Subject: Tail module for our 180 mm survey vehicle

Hello,

We build small autonomous underwater vehicles for harbour and coastal survey. We need a tail module for the 180 mm hull: four all-moving fins in an upright cross and one ducted propeller, with their drives and electronics inside. We expect to buy 20 a year, at about €9,000 each.

The vehicle cruises at 2.5 m/s, where we need 60 N of thrust, and 86 N at the bollard. Each fin should move ±30°, cross its full travel in half a second, and give 42 N hard over at cruising speed. Under way, the fins alone must hold the roll against the propeller. A short in one fin's drive must not stop the other three.

It works in sea water to 60 m. On deck people grab the fins, so allow for 100 N at a tip. The module may stand 580 mm behind our hull's rim, measure 370 mm across the fins and weigh 7 kg.

Our hull ends in a 173 H7 bore, 24 mm deep. It has eight radial M4 screws, 45° apart from the top and 15.5 mm from the bore's inner end. The rim can have a notch for a 3 mm pin. We supply 48 V, fused at 20 A, of which about 390 W is for steady running. Our harness has a four-pin GX20 plug for power and a six-pin GX16 for RS-485, a stop loop and a leak line. Opening the loop must cut every drive.

The crew must be able to prove the module tight before a dive without opening it. It should run a year between services, and whatever wears on the propeller's shaft must be renewable without dismantling the electronics.

We assume you have the usual lathes, mills, sheet-metal and welding equipment, and suppliers for castings, mouldings, printing, gears, grinding, plating and circuit boards.

Regards,
Vehicle engineering

# The design

**What the sea and the crew load**

At 60 m the pressure is 0.6 MPa. Over the 173 mm joint it pushes the module forward with 0.6 × π × 86.5² = 14.1 kN, so depth closes the hull's joints and the screws hold them on deck and near the surface.

A fin's 42 N acts about 18 mm ahead of its shaft, which asks 0.76 N m of the drive. The 100 N hand governs the shaft and bearings.

**Layout choices**

| Question | Chosen | Rejected, and why |
|---|---|---|
| Fin control | four separate drives | linked pairs: they cannot trim roll |
| Fin actuator | standard servos in the dry hull | sealed subsea actuators: the cost aim decides against buying four |
| Servo position | 35 mm ahead of the shaft, geared | under the shaft: no room for its bearings |
| Propeller drive | direct, 50 mm frameless motor | a geared 12,000 rpm motor needs only 0.19 N m, but its gearbox spends length and adds bearings |
| Shaft seal | two pressure lip seals | magnetic coupling: a second rotor and a pressure can |
| Hull metal | aluminium 6061-T6 | 316 is nearly three times as dense; with the same walls the hull alone would pass 7 kg |

**Four servos round one centre**

A servo measures 42.1 mm from floor to spline end. With four floors 10.5 mm from the hull's axis, the splines end at 52.6 mm. The fin unit's seat lies at 69 mm, so a coupled shaft would have 16 mm inside the seat for coupling and bearings. Beside the servo, the shaft can reach in to 23.3 mm.

Gears of 28 and 42 teeth, module 1, make the 35 mm offset. They also settle the torque. A 2 N m servo bears about a third steadily, 0.67 N m, which is too little directly. Through 1.5:1 at 95% it gives 0.95 N m, against 0.76 N m plus seal friction. The fin turns at 250°/s unloaded.

Each mesh has 0.16 mm of backlash, which lets the centres close by 0.22 mm. I therefore set all four from one plane. The carrier plate's aft face lies on a step in the fin cone and also bears the aft servo holder, on which every servo's nose stops. The centres should hold within 0.18 mm, to be measured.

**A fin shaft that survives a hand**

Two 6800 bearings stand 22 mm apart. With 100 N at 162.5 mm from the hull's axis, the outer one bears 100 × 122.3 / 22 = 556 N; its static rating is 840 N. The 10 mm shaft in 316 sees 10.0 N m there, or 102 MPa, half its 205 MPa yield. Two hardened pins stop the fin at ±35°, beyond the controller's ±30°.

Shaft, bearings and two O-rings sit in a flanged cartridge. One design fits all four places, and the barrel's service port uses the same 25 mm seat.

**Thrust through one wet shaft**

The motor gives 0.75 N m at 3,000 rpm, or 236 W. Cruising thrust does 60 × 2.5 = 150 W of useful work, so propeller and duct must reach 64%. That is demanding at 100 mm diameter, where an ideal open propeller reaches 70%.

The rear 6900 bearing takes thrust both ways. Forward it bears 86 N plus 47 N of water pressure on the shaft. The front bearing floats on a wave washer.

The lip seals run on hard chrome, in a housing that comes off aft. The motor and its leads stay in place. Sea water enters the slotted fairing and cools the motor housing.

**Walls, salt and mass**

The barrel's wall is 2.5 to 3.1 mm over most of its length. The worst hoop stress I find is under the joint ring's O-ring grooves: 0.6 × 84 / 1.95 = 26 MPa, against a yield of 240 MPa. By Windenburg's formula the barrel, 195 mm long and 2.5 mm thick, buckles near 4 MPa. Threads and grooves set the walls more than depth does.

Aluminium sealing surfaces are hard-anodised 40 µm. A 35 g zinc ring in the fairing holds about 27 Ah, four fifths of it usable; at an estimated 2 mA it lasts some 15 months.

**Making twenty a year**

| Pieces | Material | Process and what it asks |
|---|---|---|
| Joint ring, barrel, cones | 6061-T6 | turned and milled; stepped bores follow the taper |
| Cartridges, port cover, motor and seal housings | 6061-T6 | turned; in the cartridges and seal housing, seal bore and pilot cut in one chucking |
| Fin shafts, root fittings, propeller shaft | 316 | turned; running surfaces of the shafts ground |
| Fin gears, servo pinions | 7075-T6, brass C360 | turned, broached, hobbed |
| Servo holders | 6061-T6 | laser-cut plate, drilled and tapped in jigs |
| Carrier, tray | 5052-H32 | laser-cut; the tray has two bends |
| Fins, fairing, strut ring, duct, propeller | PA12 | laser-sintered, 0.25 mm a side at fits; reamed where location matters |
| Seam washer | acetal | laser-cut |
| Anode | zinc | turned, milled |

Moulds for the nylon pieces would be spread over 20 modules a year, so sintering suits the price. M3 screws through the fairing and strut ring clamp aluminium sleeves, because nylon creeps.

Servos, motor rings, speed controller, regulator, pressure sensor, connectors, bearings, seals and screws are bought.

**Current and wires**

The thruster draws 6.5 A steadily, or 312 W. Four stalled servos take 4 × 2.6 A × 6.8 V = 71 W before the regulator's loss. Each servo has its own 3.5 A fuse. Both power switches need the stop loop closed.

Servo and thruster wires run through the holders' 52 mm bores. The motor's three leads end in a plug that enters a floating socket as the motor goes home. No cable crosses a moving joint.

**Putting it together and opening it**

1. Build the cartridges, screw them into the fin cone and fix the gears from inside.
2. Build the thruster on the rear cone and screw that on from inside.
3. Centre the servos, slide the core into mesh with each pinion's mark aft, and fit the electronics.
4. Slide the barrel on from the front and add the joint ring.
5. Test under vacuum, then under pressure.
6. Fit anode, fairing, strut ring, propeller, duct and fins.

For the propeller's seals, the duct, propeller, strut ring, fairing and anode come off first, then the seal housing; the electronics stay.

**Against the brief**

| Target | Verdict |
|---|---|
| 580 mm behind the rim | met: 520 mm |
| 370 mm across fins | met: 335 mm |
| 7 kg | to be weighed: estimates run from 5.5 to 6.3 kg |
| Hull interface | met: spigot 172.94 mm after coating, eight M4, index pin; GX20 and GX16 sockets fitted, pin order to be agreed with you |
| 60 m | to be tested; 26 MPa worst hoop stress found |
| 60 N at 2.5 m/s, 86 N at bollard | to be tested; cruise has little margin, so calculate propeller and duct first, and enlarge them if they miss 64% |
| ±30°, half a second | range met; 0.24 s unloaded, to be tested under load |
| 42 N a fin | to be tested; the drive has 0.95 N m for 0.76, and the blade's lift coefficient, near 1.1, has yet to be confirmed |
| 100 N at a tip | to be tested: shaft and bearings bear it, but the potted nylon joint and a grab at the trailing edge are unproven; check screws, gear and stop pins for its 8 N m |
| Roll under way | to be tested; 0.75 N m needs about 1.6 N from each fin at 120 mm |
| One shorted drive | to be tested: each servo has its own fuse, but the shared regulator must blow it without dropping the other three. It gives only 12 A, so the rail's dip until the 3.5 A fuse blows must be worked out; if they drop, each servo needs its own current limiter |
| About 390 W steady | to be measured; no slack |
| Stop loop | to be tested: both switches depend on it |
| Tightness check | to be tested: with a plain pump the vacuum port, with a drain to the motor space, proves all but the plug's own seal, which closes after the test. So the module needs a pump adapter, which is still to be drawn: a soft cup seals on the port cover's land round the plug, and a 5 mm key through the cup's O-ring grips the plug, draws it clear and screws it home under vacuum. A pressure sensor on the controller board, read over RS-485, then shows the vacuum holding. The module's dry space is about 6 litres, so 2 ml of air a minute raises the pressure by 2 × 15 / 6 = 5 hPa in a quarter of an hour, and the sensor shows 1 hPa. The next section's space makes the rise smaller, and 1 °C moves the reading by 2.4 hPa, so the limit has to come from trials |
| Year between services | anode 15 months by estimate, its current to be measured; lip seals to be tested |
| Propeller shaft service | met: the seals come off aft with their housing, the shaft and bearings with the motor |
| 20 a year, €9,000 | not costed: parts and hours must be priced; standard servos, one cartridge design and tool-free nylon serve it |

These trade-offs come with the layout, and three stay open:

- All four servos share one regulator: open until its dip is known.
- Water pushes ahead of the fin shaft, so a dead fin tends towards its stop. Open: if the other three can't hold course against it, the blade must sit further aft.
- With no way on, the fins cannot hold roll.
- A fin's inner O-ring needs the hull opened.
- Water past the propeller seals can reach the dry hull through the drain; a leak probe sits on the bulkhead, 3 mm below the drain's edge. Open: if its warning leaves no time to surface, the bulkhead must be sealed.

design.py (build123d, millimetres) builds the pieces and their assembly, and ends with product, the parts list, where each made piece names the folder of its shop programs. Its other words: bodies: what moves as one, the first standing still; joins: how the copies of a body hold; joints: a tree, each at 0 in the pose drawn; couples: gears, screws, belts and cables; cables: drawn only; order: each copy with the way it comes from, and how far; show: about six seconds of the product at work; stands: false if it is held, hung or bolted down; mounted: what a wall, door or bench holds; part_of: the larger machine; yearly: how many are made in a year; spec: the ratings, loads, sizes and flows of such a product; drives: what moves each axis; balances: it walks, flies, swims or balances. Part 1 of 3:

FILE: design.py
"""Tail module of a 180 mm autonomous underwater vehicle: four all-moving fins and a ducted propeller."""

import math

from build123d import *


# Pieces of the hull are built about z, which is the station aft of the spigot's face; their +x is up and their +y is to port.
# Pieces of a fin drive and of the service port are built about their own z, which is the distance from the hull's axis; their +x is aft.


def polar(r, angle):
    return r * math.cos(math.radians(angle)), r * math.sin(math.radians(angle))


# ---- Threads, fits and seals
PITCH = {2: 0.4, 2.5: 0.45, 3: 0.5, 4: 0.7, 5: 0.8, 10: 1}
CLEARANCE = {2: 2.4, 2.5: 2.9, 3: 3.4, 4: 4.5, 5: 5.5}
CSK_HEAD = 2.24  # ISO 10642 head, in diameters
SLIP = 0.03  # off the diameter of a shaft that slides into a reamed or bored hole
ANODISE_UM = 40  # hard anodising, which covers every land, groove and bore that seals; half of it grows outward
COAT = ANODISE_UM / 2000
PILOT_PLAY = 0.06  # of a sealed spigot in its bore, both anodised
PILOT = PILOT_PLAY + 4 * COAT  # off the diameter of a sealed spigot, as turned
PRESS = 0.02  # off the diameter of a hole for a dowel
SEAT_FIT, HOUSING_PLAY = 0.005, 0.01  # a bearing is tight on its shaft (k5) and slides in its housing (H7)
PRINT_GAP = 0.25  # a side, round a sintered piece
EDGE = 0.3  # broken edge
LEAD_IN = 0.5
GLAND = {3: (2.55, 4), 2: (1.65, 2.65), 1.8: (1.5, 2.4), 1.5: (1.2, 2)}  # O-ring cord: depth and width of its groove, as turned; anodised, they squeeze 16 to 23%
PIN_D, PIN_HOLE_D, PIN_SEAT_D, PIN_SEAT = 3, 3.1, 2.99, 5  # a pin that clocks two pieces: it slides into the one, and is pressed so deep into the other
INDEX_PIN_L, DOWEL_L = 8, 10
SLEEVE_D, SLEEVE_BORE_D, SLEEVE_L, SLEEVE_FLANGE_D, SLEEVE_FLANGE_T = 5, 3.2, 4.5, 7, 0.8  # an M3 screw through nylon clamps this sleeve, with 86 MPa at 0.6 N m, and the nylon bears none of it
SLEEVE_SEAT_D = 4.93  # reamed in the nylon

# ---- Lines of the hull
HULL_R = 90
AXIS_Z = 167.5  # half the span: the lower rudder's tip is at the floor
COLLAR_X, BARREL_X, TAPER_X, WASHER_X, CONE_X, REAR_X, FAIRING_X, STRUT_X = 24, 28, 166, 208, 210, 345.5, 395, 463
WASHER_R, CONE_R, REAR_R, FAIRING_R, STRUT_R = 86.7, 86.4, 58.9, 43.9, 21.5
TAPER_ARC, CONE_ARC = 550, 1150

# ---- Joint ring: its front spigot, 173 f7 x 24 with eight M4, mates with the next hull section
BARREL_BORE_R = 86.5
SPIGOT_R = BARREL_BORE_R - PILOT / 2
MATING_R = BARREL_BORE_R - PILOT_PLAY / 2 - COAT  # f7 once it is anodised
RING_END = 49
RING_CORD = 3
RING_GROOVES = (2.5, 8, 37, 42.5)  # the last two seal in the barrel
RING_LEAD = (1.2, 2)
RING_BORE_R, RING_RIB_R, RING_RIB = 82, 78, (11.5, 35.5)  # the rib keeps the screw holes blind
RING_ANGLES = [45 * k for k in range(8)]
MATING_HOLE_X, RING_SCREW_X, RING_SCREW_R = 15.5, 32, HULL_R - 0.1
MATING_THREAD, RING_THREAD = 5, 6.2  # depths
MOUTH_R, MOUTH_X, MOUTH_RAMP = 87.2, 34.8, 1.8  # the barrel is wider at its screw holes, so that the O-rings pass them uncut
RING_LAND_R = MOUTH_R - PILOT / 2
INDEX_ANGLE, INDEX_FOOT_R = 292.5, SPIGOT_R - PIN_SEAT  # on the starboard side
INDEX_PINS = ((MATING_R, 22), (RING_LAND_R, 30))  # radius and station; they enter a notch in the next section's rim, and one in the barrel's
INDEX_NOTCH_W, INDEX_NOTCH_END = 3.2, 31.8
PRY_ANGLES, PRY_D, COLLAR_PRY_R, WASHER_PRY_R = (190, 350), 16, 87.3, 82  # notches in collar and seam washer, where a blade parts the joints

# ---- Barrel
TAPER_LINE = (0.9, 0.5)  # width and depth of the line where the taper begins
BARREL_WALL_R, BARREL_RAMP = 87, (52, 55)  # the wall is thinner behind the ring's seat
PAD_R, PAD_X = 74, (108.5, 155.5)  # a turned rib, which is milled away but for a pad behind the port
PAD_MILLED_R, PAD_CUTTER, PAD_SPAN = 86.9, 50, 288
BARREL_STEPS = ((PAD_R, PAD_X[0]), (BARREL_WALL_R, PAD_X[1]), (86, 176), (85, 190), (78.5, 196.5), (70.5, 204))  # inside radius, and the station where it begins
CONE_SOCKET_R, BARREL_END = 75, 223
HULL_CORD = 2
BARREL_GROOVES = (212.5, 217.3)
CONE_SCREW_R, CONE_POCKET_D = 82.3, 7
CONE_SCREW_SEAT = 216  # blunts the oval's tip, which would be a feather edge
CONE_THREAD = 7
CONE_ANGLES = [22.5 + 45 * k for k in range(8)]
CONE_PIN_ANGLE, CONE_PIN_DEPTH = 270, 3.5

# ---- Flanged seat, the same for the four cartridges and the port cover
FLANGE_D, FLANGE_POCKET_D, FLANGE_PCD = 40.5, 41, 31
FLANGE_ANGLES = [30 + 60 * k for k in range(6)]
FLANGE_COUNTERBORE_D = 6.5
SEAT_BORE_D, SEAT_THREAD, FLANGE_GRIP = 25, 5.8, 3
PILOT_CORD, PILOT_GROOVE, SEAT_LEAD = 1.5, 3.8, 0.85  # the pilot's O-ring, its groove under the flange, and the depth of its 30 degree lead-in

# ---- Service port, flush under the barrel; its seat is milled in the barrel's own wall
PORT_X, PORT_D = 132, 60
PORT_LINE = (1.6, 0.3)  # the round and the depth of the line about it
PORT_SEAT = 83
COVER_END, PLUG_SEAT, PLUG_RECESS_D, BONDED_SEAL_T = 75, 85, 17, 1.5

# ---- Fin cone inside
CONE_RECESS, CONE_BORE_R = ((76.5, 225), (CONE_SOCKET_R, 239)), 60
CONE_STEPS = ((67.5, 288), (66, 295), (64.5, 302), (62.5, 309), (CONE_BORE_R, 316))  # inside radius behind the seats, and the station where it begins
LOBES = ((74.5, 258), (73, 266), (71.5, 274), (70, 281), (68.5, CONE_STEPS[0][1]))  # lightening between the seats: radius, and the station that it reaches
LOBE_W, LOBE_SPAN = 17, 40
DIAGONALS = [45 + 90 * k for k in range(4)]
REAR_FLANGE_X, REAR_SPIGOT_X, REAR_BORE_R, REAR_SOCKET_R = 329.5, 334.5, 45, 54
REAR_GROOVES = (336.8, 341)
REAR_SCREW_R, REAR_THREAD = 48.5, 8
REAR_ANGLES = [a + side * 15 for a in DIAGONALS for side in (-1, 1)]  # in pairs, where a driver passes the gears
REAR_PIN_ANGLE = 0

FIN_X = 265
FIN_ANGLES = [90 * k for k in range(4)]  # upper, port, lower, starboard
ROOT_CHORD, TIP_CHORD, FIN_THICK, TRAILING_EDGE, ROOT_GAP = 135, 127, 0.117, 1.24, 1.5
FIN_RANGE, FIN_STOP = 30, 35
FITTING_D, FITTING_L, FITTING_W, FITTING_Z = 20, 14, 18, (75.5, 95.5)
FIN_SCREWS_Z = (83, 91)
FIN_SIDES = (-90, 90)  # flats and screws lie on both sides, so that any fin fits any shaft
STEM_D, STEM_TOP, STEM_GROOVES, STEM_GROOVE = 10, 125, (106, 116), (0.8, 2.5)  # the grooves key the epoxy
POTTING = 0.3  # epoxy, a side

# ---- Fin shaft and cartridge
SEAT_Z, PLATE_SEAT, CARTRIDGE_END, CARTRIDGE_TOP = 69, 73, 34.8, 81.5
SHAFT_D, SHAFT_Z, SHAFT_COLLAR_D, SHAFT_CHAMFER = 10, (23.3, 93.5), 12, 1.3
SHAFT_FLAT, SHAFT_FLAT_L = 4, 5.6
FIN_BEARING = (10, 19, 5, 12.9)  # 6800: bore, outside, width, outside of the inner ring
FIN_BEARINGS_Z = (37.7, 59.7)  # 22 apart: 100 N at the fin's tip puts 560 N on the outer one, whose static rating is 840
FIN_CLIP = dict(groove=20, lug=4.1, back=2.2, hole=2, gap=5)  # DIN 472 19 x 1
FIN_SHIM = (13, 18.85, 0.3)  # DIN 988 13 x 19; keeps the circlip's lugs off the inner ring
CLIP_T, CLIP_SLOT = 1, 1.1
FIN_CLIP_Z = FIN_BEARINGS_Z[0] - FIN_SHIM[2] - CLIP_SLOT
SHAFT_CORD, SEAL_LAND_D, GREASE_D, GREASE_L = 1.8, 10.2, 17, 0.5
SHAFT_GLAND_D = SHAFT_D + 2 * GLAND[SHAFT_CORD][0]
OUTER_GLAND_Z, INNER_GLAND_Z = 69.2, 66
BACKUP_RING = (10.1, 12.9, 1)  # bore, outside, thickness; it is split, and bears none of the fin's load
PLATE_D, PLATE_RECESS_D, PLATE_T, PLATE_PILOT, PLATE_PCD, PLATE_THREAD = 22.4, 22.8, 2, 0.4, 17, 4.7
PLATE_ANGLES = [120 * k for k in range(3)]
STOP_PIN_D, STOP_PIN_L, STOP_PIN_R, STOP_ANGLES = 2.5, 6, 12.1, (0, 180)  # two hardened pins take 8 N m, a hand at the trailing edge
STOP_SLOT_W, STOP_SLOT_R, STOP_SLOT_TOP = 2.8, STOP_PIN_R, CARTRIDGE_END + 2.5
STOP_SLOT_SPAN = 2 * (FIN_STOP - math.degrees((STOP_SLOT_W - STOP_PIN_D) / 2 / STOP_SLOT_R))

# ---- Gears
MODULE, PINION_TEETH, GEAR_TEETH, BACKLASH = 1, 28, 42, 0.08  # off each gear's teeth, which lets the centres close by 0.22
GEAR_RATIO = GEAR_TEETH / PINION_TEETH
GEAR_CENTRES = MODULE * (PINION_TEETH + GEAR_TEETH) / 2
GEAR_HUB_D, GEAR_CUP_D, GEAR_POCKET_D = 18, 30.4, 27.2
GEAR_FLATS = (7.5, 8)  # oblong, so that the shaft cannot go in a quarter turn out
GEAR_WEB, GEAR_FACE, GEAR_SCREW_Z = (30.8, 34.3), (49, 54.5), 27.1
PINION_W, PINION_WEB = 5, 1.1
PINION_HOLE_D, PINION_HOLE_R = 5, 8
PINION_HOLE_ANGLES = [60 * k - 180 / PINION_TEETH for k in range(1, 6)]  # the place of the sixth is the timing mark: it faces the gear when the servo is centred

# ---- Standard servo, 40 x 20, with the 25-tooth spline; its origin lies under the ears, on the output's axis
SERVO_L, SERVO_W, SERVO_NOSE, SERVO_UP, SERVO_DOWN = 40.4, 20, 10.1, 10, 26.7
SERVO_EARS, SERVO_EAR_T, SERVO_HOLE_PITCH, SERVO_HOLE_D = 54.5, 2.5, (49.5, 10), 4.4
SERVO_COLLAR_D, SERVO_COLLAR_H, SERVO_LEAD_UP, SERVO_LEAD_T = 13, 1.6, 4, 1.3
SERVO_GROMMET = (3, 6, 3.5)
SPLINE_D, SPLINE_ROOT_D, SPLINE_TEETH, SPLINE_Z, SPLINE_THREAD = 5.9, 5.3, 25, (12, 15.4), 5
SERVO_MID = SERVO_NOSE - SERVO_L / 2
SERVO_HOLES = [(SERVO_MID + i * SERVO_HOLE_PITCH[0] / 2, j * SERVO_HOLE_PITCH[1] / 2) for i in (-1, 1) for j in (-1, 1)]
SERVO_Z = SERVO_W / 2 + 0.5 + SERVO_DOWN  # the four floors just clear each other

# ---- Servo core: two holders on four posts, and a carrier plate
# The carrier's aft face lies on the cone's step and bears the aft holder; each servo's nose stops on that holder. So one plane sets all four gear centres, within 0.18.
SERVO_X = FIN_X - GEAR_CENTRES
CONE_STEP_X = SERVO_X + SERVO_NOSE
HOLDER_T, HOLDER_CORNER_R, HOLDER_BORE_R, HOLDER_THREAD = 7.94, 38, 26, 7
HOLDER_X = (CONE_STEP_X, CONE_STEP_X - SERVO_HOLE_PITCH[0])  # the aft and the front holder
HOLDER_HOLE_Z = SERVO_X + SERVO_HOLES[-1][0] - CONE_STEP_X
CARRIER_T, CARRIER_R, CARRIER_ARM_W, CARRIER_FILLET = 4.76, (58.5, 71.5), 14, 4
CARRIER_X, CARRIER_SCREW_R, CARRIER_THREAD = CONE_STEP_X - CARRIER_T, sum(CARRIER_R) / 2, 9
CARRIER_ANGLES = [a + side * 13 for a in FIN_ANGLES for side in (-1, 1)]
CARRIER_PIN_ANGLES = (0, 175)  # not opposite, so that the core goes in one way only
POST_R, POST_ANGLES = 32, (*DIAGONALS[:3], DIAGONALS[3] - 5)  # likewise for holders and tray
POST_X = HOLDER_X[1] + HOLDER_T
POST_D, POST_LENGTH, POST_THREAD = 9.5, CARRIER_X - POST_X, 11

# ---- Tray and electronics; the tray is built with x as the station, y across and its floor's underside at z = 0
TRAY_T, TRAY_BEND_R, TRAY_X, TRAY_END, TRAY_W, TRAY_DROP = 3.04, 4, 44, HOLDER_X[1], 94, 40
TRAY_FRONT, TRAY_BACK, TRAY_CORNER, TRAY_WIDE_X = (TRAY_W, 40), (64, 72), 4, 174  # end flanges: width, height
TRAY_SETBACK, TRAY_EYE_D = TRAY_BEND_R + TRAY_T, 44
TRAY_FLANGES = [((TRAY_X, 0), 180, *TRAY_FRONT), ((TRAY_END, 0), 0, *TRAY_BACK)]  # foot, heading, width, height
TRAY_EDGE = [(TRAY_X + TRAY_SETBACK, TRAY_W / 2), (TRAY_WIDE_X, TRAY_W / 2), (TRAY_END - TRAY_SETBACK, TRAY_BACK[0] / 2)]
TRAY_FLOOR = [(x, -y) for x, y in TRAY_EDGE] + TRAY_EDGE[::-1]
CLINCH_HOLE_D = 4.2
TRAY_WINDOWS = [((70, 0), 18, 66), ((124, -19), 74, 34)]  # middle, length, width; the regulator's side stays whole for its heat
SOCKET_Y, SOCKET_Z = 19, 24
POWER_SOCKET = dict(thread=20, front=13, flange=24, back=8.5, cup=5, inside=17, nut=23, pins=4, circle=11, pin=2)  # GX20-4, two pins a pole
SIGNAL_SOCKET = dict(thread=16, front=11.5, flange=19, back=7.5, cup=4.5, inside=13.2, nut=18, pins=6, circle=7.6, pin=1)  # GX16-6
SUPPORT_T, SUPPORT_RIM, SUPPORT_Y, SUPPORT_BOSS_D, SUPPORT_SPOKE_W, SUPPORT_SPOKES = 7, (77, 81.6), 40, 10, 4, (55, 145)  # props the tray's front end in the joint ring, on a rubber ring
SUPPORT_X = TRAY_X - SUPPORT_T
SUPPORT_GROOVE_X = SUPPORT_X + (SUPPORT_T - GLAND[HULL_CORD][1]) / 2
SUPPORT_BOSSES = [(SOCKET_Z - TRAY_DROP, side * SUPPORT_Y) for side in (-1, 1)]
TRAY_FRONT_HOLES = [*[(side * SOCKET_Y, SOCKET_Z, socket["thread"] + 0.2) for side, socket in ((-1, POWER_SOCKET), (1, SIGNAL_SOCKET))],
                    *[(y, SOCKET_Z, CLINCH_HOLE_D) for _, y in SUPPORT_BOSSES]]  # y, z, diameter
TRAY_BACK_HOLES = [(0, TRAY_DROP, TRAY_EYE_D), *[(-y, TRAY_DROP + x, CLEARANCE[4]) for x, y in (polar(POST_R, a) for a in POST_ANGLES)]]
BOARD_X, BOARD_L, BOARD_W, BOARD_T, BOARD_CORNER, BOARD_HOLE_D, STANDOFF_L = 124, 96, 90, 1.6, 3, 3.2, 25
BOARD_HOLES = [(i * (BOARD_L / 2 - 4), j * (BOARD_W / 2 - 4)) for i in (-1, 1) for j in (-1, 1)]
UNIT_W, UNIT_BASE, UNIT_BODY, UNIT_HOLES, UNIT_LEAD_Z = 34, (78, 2), (62, 16), 71, 8  # speed controller and regulator
REGULATOR_Y = 20
REGULATOR_SCREWS = [(BOARD_X + side * UNIT_HOLES / 2, REGULATOR_Y) for side in (-1, 1)]
TRAY_NUTS = REGULATOR_SCREWS + [(BOARD_X + u, v) for u, v in BOARD_HOLES]
PLUG_U = BOARD_L / 2 - 6
POWER_PLUGS = {"supply": (-PLUG_U, -29), "thruster": (-PLUG_U, -12), "regulator": (-PLUG_U, 7), "servo rail": (PLUG_U, 28)}
SERVO_PLUGS = {"upper": (PLUG_U, -7), "port": (PLUG_U, -18), "lower": (PLUG_U, 4), "starboard": (PLUG_U, 15), "thruster": (PLUG_U, -29)}
BUS_PLUG, LEAK_PLUGS = (-PLUG_U, 26), {"barrel": (-34, 38), "motor": (-26, 38)}
GAUGE_SPOT, GAUGE_BODY, GAUGE_LEAD, GAUGE_PITCH, GAUGE_PORT = (0, 0), (10.7, 10.7, 5.8), (18.2, 1, 0.3), 2.54, (3, 1.5)  # the pressure sensor shows that the vacuum holds once the plug is home
POWER_PLUG_H, POWER_PLUG_PITCH, POWER_PIN_D, SERVO_PLUG_H, SIGNAL_PLUG_H = 20, 5, 2.7, 16, 10
PROBE_X, PROBE_L, PROBE_W, PROBE_H = 72, 24, 10, 4

# ---- Rear cone and thruster inside
REAR_STEPS = ((53, 349), (51, 354), (49, 361), (47, 367), (REAR_BORE_R, 373))  # inside radius, and the station where it begins
BULKHEAD_X, MOTOR_SEAT_X, MOTOR_R, MOTOR_RECESS_R = (374, 383.5), 388.5, 27.5, 34
MOTOR_BEARING = (10, 22, 6, 13.8)  # 6900
MOTOR_BEARINGS_X = (BULKHEAD_X[1] - MOTOR_BEARING[2], 430)
DRIVER_UP, DRIVER_THREAD = -4, 7.5  # the speed controller lies across the bulkhead on thermal paste, and its 12 W pass through the cone to the sea
DRIVER_SCREWS = [(DRIVER_UP, side * UNIT_HOLES / 2) for side in (-1, 1)]
DRIVER_LEADS_Y = dict(supply=-23.5, pulse=-28.5, phases=23.5)  # where its leads leave its upper side
DRAIN_R, DRAIN_D = 24.7, 4.5  # low in the bulkhead: the vacuum test reaches the shaft seals through it, and a leak drains through it
MOTOR_PROBE_R = 35  # on to this probe
BEARING_SHOULDER_D = 18.5  # touches the outer ring only
MOTOR_CLIP = dict(groove=9.6, lug=3.3, back=1.8, hole=1.5, wide=3, gap=2.4)  # DIN 471 10 x 1
MOTOR_FLANGE_T, MOTOR_SCREW_R, MOTOR_THREAD, MOTOR_GROOVE_X = 3, 30.7, 8, 385
MOTOR_ANGLES = [30 + 60 * k for k in range(6)]
MOTOR_PIN_ANGLE = 17.5  # the dowel clocks the motor 1 before its plug meets the socket
MOTOR_TAPER_X, MOTOR_END, MOTOR_END_R = 429, 443, 22.5
NECK_R, NOSE_X, NOSE_D, NOSE_BORE_D = 14, (458, 472), 25, 13
NOSE_R = (NOSE_D - SLIP) / 2 - COAT  # the strut ring is reamed to it, which centres the duct on the propeller
NOSE_FLAT_R, NOSE_FLAT_X = 12, 460.5  # three flats, on which the strut ring's sleeves stand
STATOR_D, STATOR_X, STATOR_L, STATOR_BORE_D, STATOR_SLOTS, WINDING_L, WINDING_R = 50, 397, 25, 35, 18, 4, (18.8, 23.4)
ROTOR_D, ROTOR_BORE_D, ROTOR_OVERHANG, ROTOR_POLES = 33.8, 26, 2, 20
BOND_GAP, CAVITY_D, CAVITY_X = 0.05, 48.5, 428  # the gap is on the diameter, in the anodised seat
WAVE_WASHER = dict(bore=17.8, outside=21.6, thick=0.3, high=1.2)  # 2.06 high when free; it preloads the floating front bearing with 30 N, and bears no thrust
WAVE_WASHER_X = MOTOR_BEARINGS_X[0] - WAVE_WASHER["high"]
# The rear bearing takes the thrust both ways: its inner ring lies between collar and circlip, its outer ring between a shoulder and the bearing cap.
SEAT_END_X = MOTOR_BEARINGS_X[1] + MOTOR_BEARING[2]
BEARING_CAP_T, BEARING_CAP_BORE_D = 2.5, 11.5
# The seal housing comes off aft with both seals, and leaves the motor and its leads alone. The room between the seals is packed with waterproof grease.
SEAL_PILOT_D, SEAL_FLANGE_R, SEAL_SCREW_R, SEAL_GROOVE_X = 28, 22, 18.3, 439.7
LIP_SEAL_W, SEAL_SPACER_T, SEAL_SPACER_BORE_D = 6, 1.9, 12
SEAL_FACE_X, LIP_SEAL_ROOM = SEAT_END_X + BEARING_CAP_T, 0.3  # DIN 3760: the bore is so much deeper than each seal is wide, so the housing goes home on its flange
LIP_SEALS_X = [SEAL_FACE_X + 2 * LIP_SEAL_ROOM + k * (LIP_SEAL_W + SEAL_SPACER_T) for k in range(2)]
SEAL_TRACK_X, SEAL_TRACK_T = (439.5, 454.5), 0.1  # where the lips run, the steel is ground so far under size; hard chrome fills that, and is ground flush with the shaft
# A zinc ring in the flooded fairing guards the hull against its 80 cm2 of wet stainless steel: 35 g give 2 mA for over a year in the sea. It has screws of its own, so that no seal is opened to change it.
ANODE_X, ANODE_R, ANODE_BORE_R, ANODE_ANGLES = (MOTOR_END + MOTOR_FLANGE_T, 453.5), (21.5, 20), NECK_R + 0.15, [90, 270]
ANODE_NOTCH, ANODE_NOTCH_W = 3.5, 6.5  # depth and width, for the screws' heads
ANODE_SEAT_X = ANODE_X[1] - ANODE_NOTCH
RINSE_X, RINSE_D, RINSE_ANGLES = 455.4, 3, (0, 180)  # silt and salt wash out from behind the outer seal
POWER_WIRE, PHASE_WIRE, BUS_CABLE, PROBE_CABLE = 2.4, 1.8, 2.6, 1.6  # 1.5 mm2, 1 mm2, six thin cores twisted, two cores
# The motor's leads end in a plug on its front, which enters a socket on the bulkhead as the motor goes home: the motor comes off aft with no lead on it.
MOTOR_PLUG_R, MOTOR_PLUG_PITCH, MOTOR_PLUG_SIZE, MOTOR_PLUG_L, MOTOR_SOCKET_L, MOTOR_SOCKET_NOSE = 20.3, 3.5, (11.8, 5.3), 10, 7, (10, 3.5, 4)  # MR30
PLUG_POCKET, PLUG_WINDOW = [size + 0.3 for size in MOTOR_PLUG_SIZE], (9.6, 3.1)  # each half is bonded against a ledge, and its wires pass the window
GUARD_X, GUARD_END, GUARD_BORE_R, GUARD_WALL, GUARD_FLOOR = 384.3, 394, 17.4, 1.1, 1.5  # a trough that shuts the leads off from the rotor, which passes through its bore
GUARD_SNOUT, GUARD_SNOUT_L, GUARD_GAP_W, BULKHEAD_SLOT = (14.5, 8), 5, 9, (15.5, 9)
# The leads are soldered to the plug while the guard is still off; it is turned as it goes in, which lays them round its trough.
MOTOR_LEADS = ((390.5, 20, 43, 180), (390.6, 22.9, 26, 160), (392, 21.4, 30, 140))  # station, radius, and the angles of the first bend and of the coil
MOTOR_LEAD_RISE = 12  # degrees from the last bend in the trough to the coil
MOTOR_SOCKET_X = GUARD_X - MOTOR_PLUG_L - MOTOR_SOCKET_L
SOCKET_HOLDER_PLATE, SOCKET_HOLDER_T, SOCKET_HOLDER_BOSS, SOCKET_FLOAT = (34.5, 9.5), 3.5, (15, 8.5), 0.3  # it floats so far on its two sleeves, and finds the plug
SOCKET_SCREWS = [(MOTOR_PLUG_R, side * 12.5) for side in (-1, 1)]
PROP_SHAFT_D, PROP_SHAFT_MID_D, PROP_SHAFT_COLLAR_D, PROP_SHAFT_END, PROP_THREAD = 10, 12, 13.5, 530, 12
ROTOR_HUB_X, ROTOR_NECK_D, ROTOR_SHOULDER = (386, 425), 18, (29, 2)
ROTOR_X = STATOR_X - ROTOR_OVERHANG
CROSS_PIN_D, CROSS_PIN_L, ROTOR_PIN_X, DRIVE_PIN_X = 3, 18, 389.5, 489.5
DRIVE_HOLE_D, DRIVE_HOLE_MOUTH = CROSS_PIN_D + SLIP, 3.8  # the drive pin pushes out by hand, and the propeller's slot keeps it in; the lips pass its chamfered hole over a sleeve

# ---- Fairing
FAIRING_SCREW_R, FAIRING_POCKET_D = 37.25, 8
FAIRING_ANGLES = [60 * k for k in range(6)]
SLOT_X, SLOT_W, SLOT_CORNER = (397.5, 444), 5, 1.5
SLOT_ANGLES = [a + 15 * k for a in FAIRING_ANGLES for k in (1, 2, 3)]
FAIRING_SEAT_X, FAIRING_THREAD, FAIRING_LUG = FAIRING_X + SLEEVE_L, 8.5, (2.8, 2, 20)  # lugs that pilot it: depth, length, degrees
FAIRING_END = STRUT_X - PRINT_GAP  # the strut ring seats on the motor's shoulder
FAIRING_INSIDE = [(29.5, FAIRING_X), (29.5, 428), (25, SLOT_X[1]), (21.5, 455), (18, NOSE_X[0]), (18, FAIRING_END)]  # the sea passes from the slots to the anode

# ---- Strut ring and duct
STRUTS, STRUT_FIRST, STRUT_T = 7, 84, 4
STRUT_COLLAR, STRUT_HUB_R, STRUT_END = (21, 465), 17, 486
STRUT_ROOT, STRUT_TIP = (15, 463.4), (56.8, 476.3)  # the leading edge: radius and station
NOSE_SCREW_X, NOSE_SCREW_SEAT, NOSE_POCKET_D = 463.5, NOSE_FLAT_R + SLEEVE_L, 7.5
NOSE_ANGLES = [STRUT_FIRST + (k - 0.5) * 360 / STRUTS for k in (0, 3, 5)]  # midway between struts
INLET_X, INLET_R, LIP_R, DUCT_X, DUCT_R, OUTLET_X, OUTLET_R = 474, 61.3, 2, 482, 60.4, 525, 54.2
THROAT_R, THROAT_X, BELL_ARC, OUTLET_LIP, DUCT_SPIGOT_R = 51, (490, 514), 21, 1.1, 57.2
DUCT_SCREW_X, DUCT_SCREW_R, DUCT_INSERT_L = 485.8, 59.5, 4
DUCT_ANGLES = [15 + 60 * k for k in range(6)]

# ---- Propeller
HUB_X, HUB_R, HUB_ARC = (487, 524, 534), (17, 16.7, 13.5), 35
PROP_D, PROP_PITCH, BLADES, BLADE_X = 100, 90, 4, 504
BLADE_ROWS = [(13, 20, 4.6), (24, 27, 3.8), (36, 35, 2.9), (51, 42, 2)]  # radius, chord, thickness
BLADE_EDGE, BLADE_CAMBER = 1, 0.03
CAP_STEP_X, CAP_END, CAP_R = 536.3, 539.5, (11.6, 9.7, 9)
HUB_WASHER = (5.3, 15, 1)  # ISO 7093 M5


def stepped(steps, end):
    """The corners of a stepped bore."""
    return [corner for (r, z0), z1 in zip(steps, [z for _, z in steps[1:]] + [end]) for corner in ((r, z0), (r, z1))]


# ---- Turned outlines, as (radius, z) with z rising; a third number is the radius of an arc to that point
RING_OUTSIDE = [(MATING_R - RING_LEAD[0], 0), (MATING_R, RING_LEAD[1]), (MATING_R, COLLAR_X), (HULL_R - EDGE, COLLAR_X), (HULL_R, COLLAR_X + EDGE), (HULL_R, BARREL_X - EDGE),
                (HULL_R - EDGE, BARREL_X), (RING_LAND_R, BARREL_X), (RING_LAND_R, MOUTH_X - LEAD_IN), (SPIGOT_R, MOUTH_X + EDGE), (SPIGOT_R, RING_END - RING_LEAD[1]), (SPIGOT_R - RING_LEAD[0], RING_END)]
RING_INSIDE = [(RING_BORE_R + EDGE, 0), (RING_BORE_R, EDGE), (RING_BORE_R, RING_RIB[0] - 1), (RING_RIB_R, RING_RIB[0] + 1), (RING_RIB_R, RING_RIB[1] - 1), (RING_BORE_R, RING_RIB[1] + 1),
               (RING_BORE_R, RING_END - 1.5), (RING_BORE_R + 0.7, RING_END)]
BARREL_SPIGOT_R = CONE_SOCKET_R - PILOT / 2
BARREL_OUTSIDE = [(HULL_R - EDGE, BARREL_X), (HULL_R, BARREL_X + EDGE), (HULL_R, TAPER_X), (WASHER_R, WASHER_X, TAPER_ARC), (BARREL_SPIGOT_R, WASHER_X), (BARREL_SPIGOT_R, BARREL_END - 1.5),
                  (BARREL_SPIGOT_R - 0.7, BARREL_END)]
BARREL_INSIDE = [(MOUTH_R + EDGE, BARREL_X), (MOUTH_R, BARREL_X + EDGE), (MOUTH_R, MOUTH_X), (BARREL_BORE_R, MOUTH_X + MOUTH_RAMP), (BARREL_BORE_R, BARREL_RAMP[0]),
                 *stepped([(BARREL_WALL_R, BARREL_RAMP[1]), *BARREL_STEPS], BARREL_END - LEAD_IN), (BARREL_STEPS[-1][0] + LEAD_IN, BARREL_END)]
CONE_OUTSIDE = [(CONE_R, CONE_X), (REAR_R, REAR_X, CONE_ARC)]
CONE_INSIDE = [(CONE_SOCKET_R + 0.6, CONE_X), *stepped([(CONE_SOCKET_R, CONE_X + 1.6), *CONE_RECESS, (CONE_BORE_R, CONE_STEP_X), *CONE_STEPS, (REAR_BORE_R, REAR_FLANGE_X), (REAR_SOCKET_R, REAR_SPIGOT_X)], REAR_X - 1.4),
               (REAR_SOCKET_R + 0.6, REAR_X)]
REAR_SPIGOT_R, MOTOR_BORE_R = REAR_SOCKET_R - PILOT / 2, (MOTOR_BEARING[1] + HOUSING_PLAY) / 2
REAR_OUTSIDE = [(REAR_SPIGOT_R - 0.7, REAR_SPIGOT_X), (REAR_SPIGOT_R, REAR_SPIGOT_X + 1.4), (REAR_SPIGOT_R, REAR_X), (REAR_R, REAR_X), (FAIRING_R, FAIRING_X)]
REAR_DRY_SIDE = [(REAR_BORE_R + EDGE, REAR_SPIGOT_X), *stepped([(REAR_BORE_R, REAR_SPIGOT_X + EDGE), *REAR_STEPS], BULKHEAD_X[0]), (0, BULKHEAD_X[0])]
REAR_MOTOR_SIDE = [(0, WAVE_WASHER_X), (MOTOR_BORE_R, WAVE_WASHER_X), (MOTOR_BORE_R, BULKHEAD_X[1] - LEAD_IN), (MOTOR_BORE_R + LEAD_IN, BULKHEAD_X[1]), (MOTOR_R, BULKHEAD_X[1]),
                   (MOTOR_R, MOTOR_SEAT_X - 1), (MOTOR_R + LEAD_IN, MOTOR_SEAT_X), (MOTOR_RECESS_R, MOTOR_SEAT_X), (MOTOR_RECESS_R, FAIRING_X - EDGE), (MOTOR_RECESS_R + EDGE, FAIRING_X)]
MOTOR_X, MOTOR_PILOT_R, MOTOR_FLANGE_R = BULKHEAD_X[1] + EDGE, MOTOR_R - PILOT / 2, MOTOR_RECESS_R - EDGE
MOTOR_OUTSIDE = [(MOTOR_PILOT_R - 0.4, MOTOR_X), (MOTOR_PILOT_R, MOTOR_X + 0.8), (MOTOR_PILOT_R, MOTOR_SEAT_X), (MOTOR_FLANGE_R, MOTOR_SEAT_X), (MOTOR_FLANGE_R, MOTOR_SEAT_X + MOTOR_FLANGE_T),
                 (MOTOR_R, MOTOR_SEAT_X + MOTOR_FLANGE_T), (MOTOR_R, MOTOR_TAPER_X), (MOTOR_END_R, MOTOR_END)]
STATOR_SEAT_R, SEAL_PILOT_R, SEAL_FLOOR_X = (STATOR_D + BOND_GAP) / 2 + COAT, (SEAL_PILOT_D - PILOT) / 2, LIP_SEALS_X[1] + LIP_SEAL_W
MOTOR_INSIDE = [(STATOR_SEAT_R + LEAD_IN, MOTOR_X), *stepped([(STATOR_SEAT_R, MOTOR_X + LEAD_IN), (CAVITY_D / 2, STATOR_X + STATOR_L), (BEARING_SHOULDER_D / 2, CAVITY_X), (MOTOR_BORE_R, MOTOR_BEARINGS_X[1])], SEAT_END_X - 2 * EDGE),
                (MOTOR_BORE_R + EDGE, SEAT_END_X - EDGE), (SEAL_PILOT_D / 2, SEAT_END_X - EDGE), (SEAL_PILOT_D / 2, MOTOR_END - SEAT_LEAD), (SEAL_PILOT_D / 2 + LEAD_IN, MOTOR_END)]
BEARING_CAP_OUTSIDE = [(SEAL_PILOT_R - EDGE, SEAT_END_X), (SEAL_PILOT_R, SEAT_END_X + EDGE), (SEAL_PILOT_R, SEAL_FACE_X)]
BEARING_CAP_INSIDE = stepped([(BEARING_SHOULDER_D / 2, SEAT_END_X), (BEARING_CAP_BORE_D / 2, SEAT_END_X + CLIP_T + EDGE)], SEAL_FACE_X)
SEAL_HOUSING_OUTSIDE = [(SEAL_PILOT_R - 0.4, SEAL_FACE_X), *stepped([(SEAL_PILOT_R, SEAL_FACE_X + 0.7), (SEAL_FLANGE_R, MOTOR_END), (NECK_R, MOTOR_END + MOTOR_FLANGE_T), (NOSE_R, NOSE_X[0])], NOSE_X[1] - 1),
                        (NOSE_R - 1, NOSE_X[1])]
SEAL_BORE_R = MOTOR_BORE_R + COAT
SEAL_HOUSING_INSIDE = [(SEAL_BORE_R + EDGE, SEAL_FACE_X), *stepped([(SEAL_BORE_R, SEAL_FACE_X + 0.7), (NOSE_BORE_D / 2, SEAL_FLOOR_X)], NOSE_X[1])]
ANODE_OUTSIDE = [(ANODE_R[0], ANODE_X[0]), (ANODE_R[0], ANODE_X[0] + ANODE_NOTCH), (ANODE_R[1], ANODE_X[1])]
ANODE_INSIDE = [(ANODE_BORE_R + LEAD_IN, ANODE_X[0]), (ANODE_BORE_R, ANODE_X[0] + LEAD_IN), (ANODE_BORE_R, ANODE_X[1])]
GUARD_R, GUARD_FLOOR_X = STATOR_SEAT_R - COAT - 2 * BOND_GAP, GUARD_X + GUARD_FLOOR
GUARD_OUTSIDE = [(GUARD_R, GUARD_X), (GUARD_R, STATOR_X - LEAD_IN), (GUARD_R - EDGE, STATOR_X), (GUARD_R - GUARD_WALL, STATOR_X), (GUARD_R - GUARD_WALL, GUARD_FLOOR_X),
                 (GUARD_BORE_R + GUARD_WALL, GUARD_FLOOR_X), (GUARD_BORE_R + GUARD_WALL, GUARD_END)]
SLEEVE_OUTSIDE = [(SLEEVE_D / 2 - EDGE / 2, -SLEEVE_L), (SLEEVE_D / 2, EDGE - SLEEVE_L), (SLEEVE_D / 2, -SLEEVE_FLANGE_T), (SLEEVE_FLANGE_D / 2, -SLEEVE_FLANGE_T), (SLEEVE_FLANGE_D / 2, 0)]
SEAL_SPACER_OUTSIDE = [(MOTOR_BORE_R - SLIP, z) for z in (LIP_SEALS_X[0] + LIP_SEAL_W, LIP_SEALS_X[1])]
PROP_SEAT_R, PROP_RUN_R, PROP_MID_R = (PROP_SHAFT_D + SEAT_FIT) / 2, (PROP_SHAFT_D - SLIP) / 2, (PROP_SHAFT_MID_D - SLIP) / 2
PROP_SHAFT_OUTSIDE = [(PROP_SEAT_R - LEAD_IN, MOTOR_BEARINGS_X[0]), (PROP_SEAT_R, MOTOR_BEARINGS_X[0] + LEAD_IN), (PROP_SEAT_R, BULKHEAD_X[1]), (PROP_MID_R - EDGE, BULKHEAD_X[1]),
                      (PROP_MID_R, BULKHEAD_X[1] + EDGE), (PROP_MID_R, ROTOR_HUB_X[1]), (PROP_SHAFT_COLLAR_D / 2, ROTOR_HUB_X[1]), (PROP_SHAFT_COLLAR_D / 2, MOTOR_BEARINGS_X[1]),
                      (PROP_SEAT_R, MOTOR_BEARINGS_X[1]), (PROP_SEAT_R, SEAT_END_X), (PROP_RUN_R, SEAT_END_X + LEAD_IN), (PROP_RUN_R, PROP_SHAFT_END - 2), (PROP_RUN_R - 0.8, PROP_SHAFT_END)]
ROTOR_SEAT_R = (ROTOR_BORE_D - SLIP) / 2
ROTOR_HUB_OUTSIDE = [(ROTOR_NECK_D / 2 - EDGE, ROTOR_HUB_X[0]), (ROTOR_NECK_D / 2, ROTOR_HUB_X[0] + EDGE), (ROTOR_NECK_D / 2, ROTOR_X - ROTOR_SHOULDER[1]), (ROTOR_SHOULDER[0] / 2, ROTOR_X - ROTOR_SHOULDER[1]),
                     (ROTOR_SHOULDER[0] / 2, ROTOR_X), (ROTOR_SEAT_R, ROTOR_X), (ROTOR_SEAT_R, ROTOR_HUB_X[1] - LEAD_IN), (ROTOR_SEAT_R - LEAD_IN, ROTOR_HUB_X[1])]
ROTOR_HUB_INSIDE = [(PROP_SHAFT_MID_D / 2, ROTOR_HUB_X[0]), (PROP_SHAFT_MID_D / 2, ROTOR_HUB_X[1] - EDGE), (PROP_SHAFT_MID_D / 2 + EDGE, ROTOR_HUB_X[1])]
CAP_X, CAP_PILOT_R = PROP_SHAFT_END, PROP_SHAFT_D / 2 - 0.05  # the bolt clamps the cap on the shaft's end, not on the nylon
CAP_OUTSIDE = [(CAP_PILOT_R - EDGE, CAP_X), (CAP_PILOT_R, CAP_X + EDGE), (CAP_PILOT_R, HUB_X[2]), (HUB_R[2] - EDGE, HUB_X[2]), (HUB_R[2] - EDGE, HUB_X[2] + EDGE), (CAP_R[0], CAP_STEP_X),
               (CAP_R[1], CAP_STEP_X), (CAP_R[1], CAP_END - 1), (CAP_R[2], CAP_END)]
SEAT_PILOT_R, FIN_BORE_R, BEARING_TOP = (SEAT_BORE_D - PILOT) / 2, (FIN_BEARING[1] + HOUSING_PLAY) / 2, FIN_BEARINGS_Z[1] + FIN_BEARING[2]
CARTRIDGE_OUTSIDE = [(SEAT_PILOT_R - LEAD_IN, CARTRIDGE_END), (SEAT_PILOT_R, CARTRIDGE_END + LEAD_IN), (SEAT_PILOT_R, SEAT_Z), (FLANGE_D / 2, SEAT_Z), (FLANGE_D / 2, CARTRIDGE_TOP)]
CARTRIDGE_INSIDE = [(FIN_BORE_R + EDGE, CARTRIDGE_END), (FIN_BORE_R, CARTRIDGE_END + EDGE), (FIN_BORE_R, BEARING_TOP), (GREASE_D / 2, BEARING_TOP), (GREASE_D / 2, BEARING_TOP + GREASE_L),
                    (SEAL_LAND_D / 2, BEARING_TOP + GREASE_L), (SEAL_LAND_D / 2, OUTER_GLAND_Z), (SHAFT_GLAND_D / 2, OUTER_GLAND_Z), (SHAFT_GLAND_D / 2, PLATE_SEAT - EDGE), (SHAFT_GLAND_D / 2 + EDGE, PLATE_SEAT),
                    (PLATE_RECESS_D / 2, PLATE_SEAT), (PLATE_RECESS_D / 2, CARTRIDGE_TOP)]
PLATE_TOP = PLATE_SEAT + PLATE_T
PLATE_OUTSIDE = [((SHAFT_GLAND_D - PILOT) / 2, PLATE_SEAT - PLATE_PILOT), ((SHAFT_GLAND_D - PILOT) / 2, PLATE_SEAT), (PLATE_D / 2, PLATE_SEAT), (PLATE_D / 2, PLATE_TOP)]
SHAFT_SEAT_R, SHAFT_RUN_R, COLLAR_Z = (SHAFT_D + SEAT_FIT) / 2, (SHAFT_D - SLIP) / 2, FIN_BEARINGS_Z[0] + FIN_BEARING[2]
SHAFT_OUTSIDE = [(SHAFT_RUN_R - SHAFT_CHAMFER, SHAFT_Z[0]), (SHAFT_RUN_R, SHAFT_Z[0] + SHAFT_CHAMFER), (SHAFT_RUN_R, FIN_BEARINGS_Z[0] - LEAD_IN), (SHAFT_SEAT_R, FIN_BEARINGS_Z[0]),
                 (SHAFT_SEAT_R, COLLAR_Z), (SHAFT_COLLAR_D / 2, COLLAR_Z), (SHAFT_COLLAR_D / 2, FIN_BEARINGS_Z[1]), (SHAFT_SEAT_R, FIN_BEARINGS_Z[1]), (SHAFT_SEAT_R, BEARING_TOP),
                 (SHAFT_RUN_R, BEARING_TOP + LEAD_IN), (SHAFT_RUN_R, SHAFT_Z[1] - 1.2), (SHAFT_RUN_R - LEAD_IN, SHAFT_Z[1])]
SPACER_OUTSIDE = [(FIN_BORE_R - SLIP, z) for z in (COLLAR_Z, FIN_BEARINGS_Z[1])]  # between the outer rings, as long as the shaft's collar
FITTING_OUTSIDE = [(FITTING_D / 2 - EDGE, FITTING_Z[0]), (FITTING_D / 2, FITTING_Z[0] + EDGE), (FITTING_D / 2, FITTING_Z[1] - 0.8), (FITTING_D / 2 - 0.8, FITTING_Z[1]), (STEM_D / 2, FITTING_Z[1]),
                   (STEM_D / 2, STEM_TOP - 1), (STEM_D / 2 - 1, STEM_TOP)]
FITTING_INSIDE = [(SHAFT_D / 2 + LEAD_IN, FITTING_Z[0]), (SHAFT_D / 2, FITTING_Z[0] + LEAD_IN), (SHAFT_D / 2, SHAFT_Z[1]), (0, SHAFT_Z[1])]
GEAR_TIP_R, PINION_TIP_R = MODULE * (GEAR_TEETH + 2) / 2, MODULE * (PINION_TEETH + 2) / 2
GEAR_OUTSIDE = [(GEAR_HUB_D / 2 - EDGE, SHAFT_Z[0]), (GEAR_HUB_D / 2, SHAFT_Z[0] + EDGE), (GEAR_HUB_D / 2, GEAR_WEB[0]), (GEAR_CUP_D / 2 - EDGE, GEAR_WEB[0]), (GEAR_CUP_D / 2, GEAR_WEB[0] + EDGE),
                (GEAR_CUP_D / 2, GEAR_FACE[0]), (GEAR_TIP_R, GEAR_FACE[0]), (GEAR_TIP_R, GEAR_FACE[1])]
GEAR_POCKET = [(GEAR_POCKET_D / 2, GEAR_WEB[1]), (GEAR_POCKET_D / 2, GEAR_FACE[1] - EDGE), (GEAR_POCKET_D / 2 + EDGE, GEAR_FACE[1])]
POST_OUTSIDE = [(POST_D / 2 - EDGE, 0), (POST_D / 2, EDGE), (POST_D / 2, POST_LENGTH - EDGE), (POST_D / 2 - EDGE, POST_LENGTH)]
SUPPORT_OUTSIDE = [(SUPPORT_RIM[1] - LEAD_IN, SUPPORT_X), (SUPPORT_RIM[1], SUPPORT_X + 1), (SUPPORT_RIM[1], TRAY_X)]
COVER_OUTSIDE = [(SEAT_PILOT_R - 0.6, COVER_END), (SEAT_PILOT_R, COVER_END + 1.5), (SEAT_PILOT_R, PORT_SEAT), (FLANGE_D / 2 - LEAD_IN, PORT_SEAT), (FLANGE_D / 2, PORT_SEAT + LEAD_IN), (FLANGE_D / 2, HULL_R + EDGE)]
COVER_INSIDE = [(5, COVER_END), (5, PLUG_SEAT), (PLUG_RECESS_D / 2, PLUG_SEAT), (PLUG_RECESS_D / 2, HULL_R + EDGE)]  # M10 x 1

UP, DOWN = (Align.CENTER, Align.CENTER, Align.MIN), (Align.CENTER, Align.CENTER, Align.MAX)


# ---------------------------------------------------------------- sketches and features that pieces share
def section(outside, inside=(), plane=Plane.XZ):
    """A closed outline: along the outside, and back along the inside."""
    points = [*outside, *reversed(inside)]
    with BuildSketch(plane) as sketch:
        with BuildLine():
            for a, b in zip(points, points[1:] + points[:1]):
                if len(b) == 3:
                    RadiusArc(a[:2], b[:2], -b[2])
                else:
                    Line(a[:2], b)
        make_face()
    return sketch.sketch


def solid(outside):
    """The axis, as the inside of a piece without a bore."""
    return [(0, outside[0][1]), (0, outside[-1][1])]


def axial(r, z, angles, way=1):
    """Places on a bolt circle, facing along z or against it."""
    return [Location((*polar(r, a), z), (0 if way > 0 else 180, 0, 0)) for a in angles]

def radial(r, z, angles):
    """Places round the axis, facing outward."""
    return [Rot(0, 0, a) * Pos(r, 0, z) * Rot(0, 90, 0) for a in angles]


def groove(r0, r1, z, width):
    revolve(section([(r0, z), (r1, z), (r1, z + width), (r0, z + width)]), Axis.Z, mode=Mode.SUBTRACT)


def ring_grooves(bore_r, cord, stations):
    """O-ring grooves in a spigot, for the bore that it seals in."""
    for z in stations:
        groove(bore_r - GLAND[cord][0], bore_r + 0.01, z, GLAND[cord][1])


def cut_at(places, outline):
    """A turned hole at each place."""
    with BuildPart(mode=Mode.PRIVATE) as tool:
        revolve(section(outline), Axis.Z)
    with Locations(*places):
        add(tool.part, mode=Mode.SUBTRACT)


def drilled_depth(size, thread):
    """Depth of the tap drill's full diameter under a blind thread."""
    return thread + 1.6 * PITCH[size]


def tapped(places, size, thread):
    core, deep = (size - PITCH[size]) / 2, drilled_depth(size, thread)
    cut_at(places, [(0, 0.1), (size / 2, 0.1), (size / 2, -thread), (core, -thread), (core, -deep), (0, -deep - core * math.tan(math.radians(31)))])


def bored(places, d, depth, above=0.1):
    cut_at(places, [(0, above), (d / 2, above), (d / 2, -depth), (0, -depth)])


def countersunk(places, size, depth, above=0.5):
    head, hole = CSK_HEAD * size / 2, CLEARANCE[size] / 2
    cut_at(places, [(0, above), (head, above), (head, 0), (hole, hole - head), (hole, -depth), (0, -depth)])


def pin_holes(places, depth=PIN_SEAT):
    """Reamed for a pressed pin, with room for air under it."""
    bored(places, PIN_SEAT_D, depth + LEAD_IN)


def pry_notches(r):
    """The middles of the two round notches that reach in to r."""
    return [polar(r + PRY_D / 2, a) for a in PRY_ANGLES]


def flange_seats(r, x, angles, inside_r):
    """Pocket, sealing bore with its lead-in, and six threads."""
    seats = radial(r, x, angles)
    bored(seats, FLANGE_POCKET_D, 0, above=HULL_R - r + 1)
    cut_at(seats, [(0, 0), (SEAT_BORE_D / 2 + LEAD_IN, 0), (SEAT_BORE_D / 2, -SEAT_LEAD), (0, -SEAT_LEAD)])
    bored(seats, SEAT_BORE_D, r - inside_r + 3)
    tapped([seat * hole for seat in seats for hole in axial(FLANGE_PCD / 2, 0, FLANGE_ANGLES)], 3, SEAT_THREAD)


def port_line(turn):
    """A place on the middle line of the round groove about the port, in the barrel."""
    x, y = polar(PORT_D / 2, turn)
    return -math.sqrt((HULL_R - PORT_LINE[1] + PORT_LINE[0] / 2) ** 2 - y**2), y, PORT_X + x


def holder_holes():
    return [seat * Pos(0, y) for seat in radial(SERVO_Z, HOLDER_HOLE_Z, FIN_ANGLES) for _, y in SERVO_HOLES[:2]]


def flange_screws(seat):
    return axial(FLANGE_PCD / 2, seat + FLANGE_GRIP, FLANGE_ANGLES)


def flange_holes(seat):
    bored(flange_screws(seat), FLANGE_COUNTERBORE_D, 0, above=HULL_R - seat)
    bored(flange_screws(seat), CLEARANCE[3], FLANGE_GRIP)


def plug_outline(x, long, wide):
    """An oblong at a station, about the motor's plug."""
    with BuildSketch(Plane.XY.offset(x), mode=Mode.PRIVATE) as outline:
        with Locations((MOTOR_PLUG_R, 0)):
            SlotOverall(long, wide, rotation=90)
    return outline.sketch


def sleeve_seats(places, pocket_d, above, depth=SLEEVE_L):
    """Under each screw's head: a pocket down to the sleeve's flange, and the hole that the sleeve is pressed in."""
    bored(places, pocket_d, SLEEVE_FLANGE_T, above)
    bored(places, SLEEVE_SEAT_D, depth)


def gear_outline(teeth):
    """Involute teeth of 20 degrees, the first on +x."""
    pitch_r, pressure = MODULE * teeth / 2, math.radians(20)
    base, tip, root = pitch_r * math.cos(pressure), pitch_r + MODULE, pitch_r - 1.25 * MODULE
    involute = lambda r: math.tan(math.acos(base / r)) - math.acos(base / r)
    half = lambda r: math.degrees((math.pi * MODULE / 2 - BACKLASH) / 2 / pitch_r + involute(pitch_r) - involute(r))
    radii, step = [base + (tip - base) * (k / 4) ** 1.5 for k in range(5)], 360 / teeth
    with BuildSketch() as outline:
        with BuildLine():
            for a in (step * k for k in range(teeth)):
                for side in (-1, 1):
                    Line(polar(root, a + side * half(base)), polar(base, a + side * half(base)))
                    Spline(*[polar(r, a + side * half(r)) for r in radii])
                ThreePointArc(polar(tip, a - half(tip)), polar(tip, a), polar(tip, a + half(tip)))
                ThreePointArc(polar(root, a + half(base)), polar(root, a + step / 2), polar(root, a + step - half(base)))
        make_face()
    return outline.sketch


def spline_corners(play=0):
    """The servo's 25-tooth spline."""
    return [polar(((SPLINE_ROOT_D if k % 2 else SPLINE_D) + play) / 2, 180 * k / SPLINE_TEETH) for k in range(2 * SPLINE_TEETH)]


def foil(plane, nose, chord, ratio, tail, camber=0, edge=0):
    """A NACA four-digit section along the plane's x; tail is the trailing edge's thickness, and edge blunts the nose."""
    places = [(1 - math.cos(math.pi * k / 10)) / 2 for k in range(1, 11)]
    half = lambda s: 5 * ratio * chord * (0.2969 * math.sqrt(s) - 0.126 * s - 0.3516 * s**2 + 0.2843 * s**3 - 0.1036 * s**4) + (tail * s + edge * (1 - s)) / 2
    flank = lambda side: [(nose + s * chord, 4 * camber * chord * s * (1 - s) + side * half(s)) for s in places]
    with BuildSketch(plane) as sketch:
        with BuildLine():
            Spline(*reversed(flank(1)), (nose, 0), *flank(-1))
            Line(flank(-1)[-1], flank(1)[-1])
        make_face()
    return sketch.sketch


# ---------------------------------------------------------------- hull
def make_joint_ring():
    with BuildPart() as ring:
        revolve(section(RING_OUTSIDE, RING_INSIDE), Axis.Z)
        ring_grooves(BARREL_BORE_R, RING_CORD, RING_GROOVES)
        tapped(radial(MATING_R, MATING_HOLE_X, RING_ANGLES), 4, MATING_THREAD)
        tapped(radial(RING_LAND_R, RING_SCREW_X, RING_ANGLES), 3, RING_THREAD)
        for r, x in INDEX_PINS:
            pin_holes(radial(r, x, [INDEX_ANGLE]), r - INDEX_FOOT_R)
        bored([Pos(*middle, BARREL_X) for middle in pry_notches(COLLAR_PRY_R)], PRY_D, BARREL_X - COLLAR_X)
    return ring.part


def make_barrel():
    with BuildPart() as barrel:
        revolve(section(BARREL_OUTSIDE, BARREL_INSIDE), Axis.Z)
        groove(HULL_R - TAPER_LINE[1], HULL_R + 1, TAPER_X - TAPER_LINE[0] / 2, TAPER_LINE[0])
        ring_grooves(CONE_SOCKET_R, HULL_CORD, BARREL_GROOVES)
        with BuildSketch(Plane.XY.offset(PAD_X[0])):
            SlotArc(Edge.make_circle(PAD_MILLED_R - PAD_CUTTER / 2, start_angle=-PAD_SPAN / 2, end_angle=PAD_SPAN / 2), PAD_CUTTER)
        extrude(amount=PAD_X[1] - PAD_X[0], mode=Mode.SUBTRACT)
        flange_seats(PORT_SEAT, PORT_X, [180], PAD_R)
        line = Edge.make_spline([port_line(a) for a in range(0, 360, 15)], periodic=True)
        for half in (line.trim(0, 0.5), line.trim(0.5, 1)):
            with BuildSketch(Plane(half @ 0, x_dir=(1, 0, 0), z_dir=half % 0)):
                Circle(PORT_LINE[0] / 2)
            sweep(path=half, is_frenet=True, mode=Mode.SUBTRACT)
        countersunk(radial(RING_SCREW_R, RING_SCREW_X, RING_ANGLES), 3, 5)
        with Locations(*radial(HULL_R, BARREL_X, [INDEX_ANGLE])):
            Box(2 * (INDEX_NOTCH_END - BARREL_X), INDEX_NOTCH_W, HULL_R - BARREL_BORE_R, align=DOWN, mode=Mode.SUBTRACT)
        tapped(axial(CONE_SCREW_R, WASHER_X, CONE_ANGLES), 3, CONE_THREAD)
        pin_holes(axial(CONE_SCREW_R, WASHER_X, [CONE_PIN_ANGLE]))
    return barrel.part


def make_port_cover():
    with BuildPart() as cover:
        revolve(section(COVER_OUTSIDE, COVER_INSIDE), Axis.Z)
        Cylinder(HULL_R, PORT_D, rotation=(0, 90, 0), mode=Mode.INTERSECT)  # flush with the barrel
        ring_grooves(SEAT_BORE_D / 2, PILOT_CORD, [PORT_SEAT - PILOT_GROOVE])
        flange_holes(PORT_SEAT)
    return cover.part


def make_seam_washer():
    with BuildPart() as washer:
        with BuildSketch():
            Circle((WASHER_R + CONE_R) / 2)
            Circle(CONE_SOCKET_R + LEAD_IN, mode=Mode.SUBTRACT)
            with Locations(*[polar(CONE_SCREW_R, a) for a in (*CONE_ANGLES, CONE_PIN_ANGLE)]):
                Circle(CLEARANCE[3] / 2, mode=Mode.SUBTRACT)
            with Locations(*pry_notches(WASHER_PRY_R)):
                Circle(PRY_D / 2, mode=Mode.SUBTRACT)
        extrude(amount=CONE_X - WASHER_X)
    return washer.part


def make_fin_cone():
    with BuildPart() as cone:
        revolve(section(CONE_OUTSIDE, CONE_INSIDE), Axis.Z)
        for r, reach in LOBES:
            with BuildSketch(Plane.XY.offset(CONE_STEP_X)):
                for a in DIAGONALS:
                    SlotArc(Edge.make_circle(r - LOBE_W / 2, start_angle=a - LOBE_SPAN / 2, end_angle=a + LOBE_SPAN / 2), LOBE_W)
            extrude(amount=reach - CONE_STEP_X, mode=Mode.SUBTRACT)
        flange_seats(SEAT_Z, FIN_X, FIN_ANGLES, CONE_BORE_R)
        bored(axial(CONE_SCREW_R, CONE_SCREW_SEAT, CONE_ANGLES), CONE_POCKET_D, 0, above=FIN_X - CONE_SCREW_SEAT)  # oval where they break out
        bored(axial(CONE_SCREW_R, CONE_SCREW_SEAT, CONE_ANGLES), CLEARANCE[3], CONE_SCREW_SEAT - CONE_X)
        bored(axial(REAR_SCREW_R, REAR_SPIGOT_X, REAR_ANGLES), CLEARANCE[3], REAR_SPIGOT_X - REAR_FLANGE_X)
        bored(axial(CONE_SCREW_R, CONE_X, [CONE_PIN_ANGLE], -1), PIN_HOLE_D, CONE_PIN_DEPTH)
        bored(axial(REAR_SCREW_R, REAR_SPIGOT_X, [REAR_PIN_ANGLE]), PIN_HOLE_D, REAR_SPIGOT_X - REAR_FLANGE_X)
        tapped(axial(CARRIER_SCREW_R, CONE_STEP_X, CARRIER_ANGLES, -1), 4, CARRIER_THREAD)
        pin_holes(axial(CARRIER_SCREW_R, CONE_STEP_X, CARRIER_PIN_ANGLES, -1))
    return cone.part
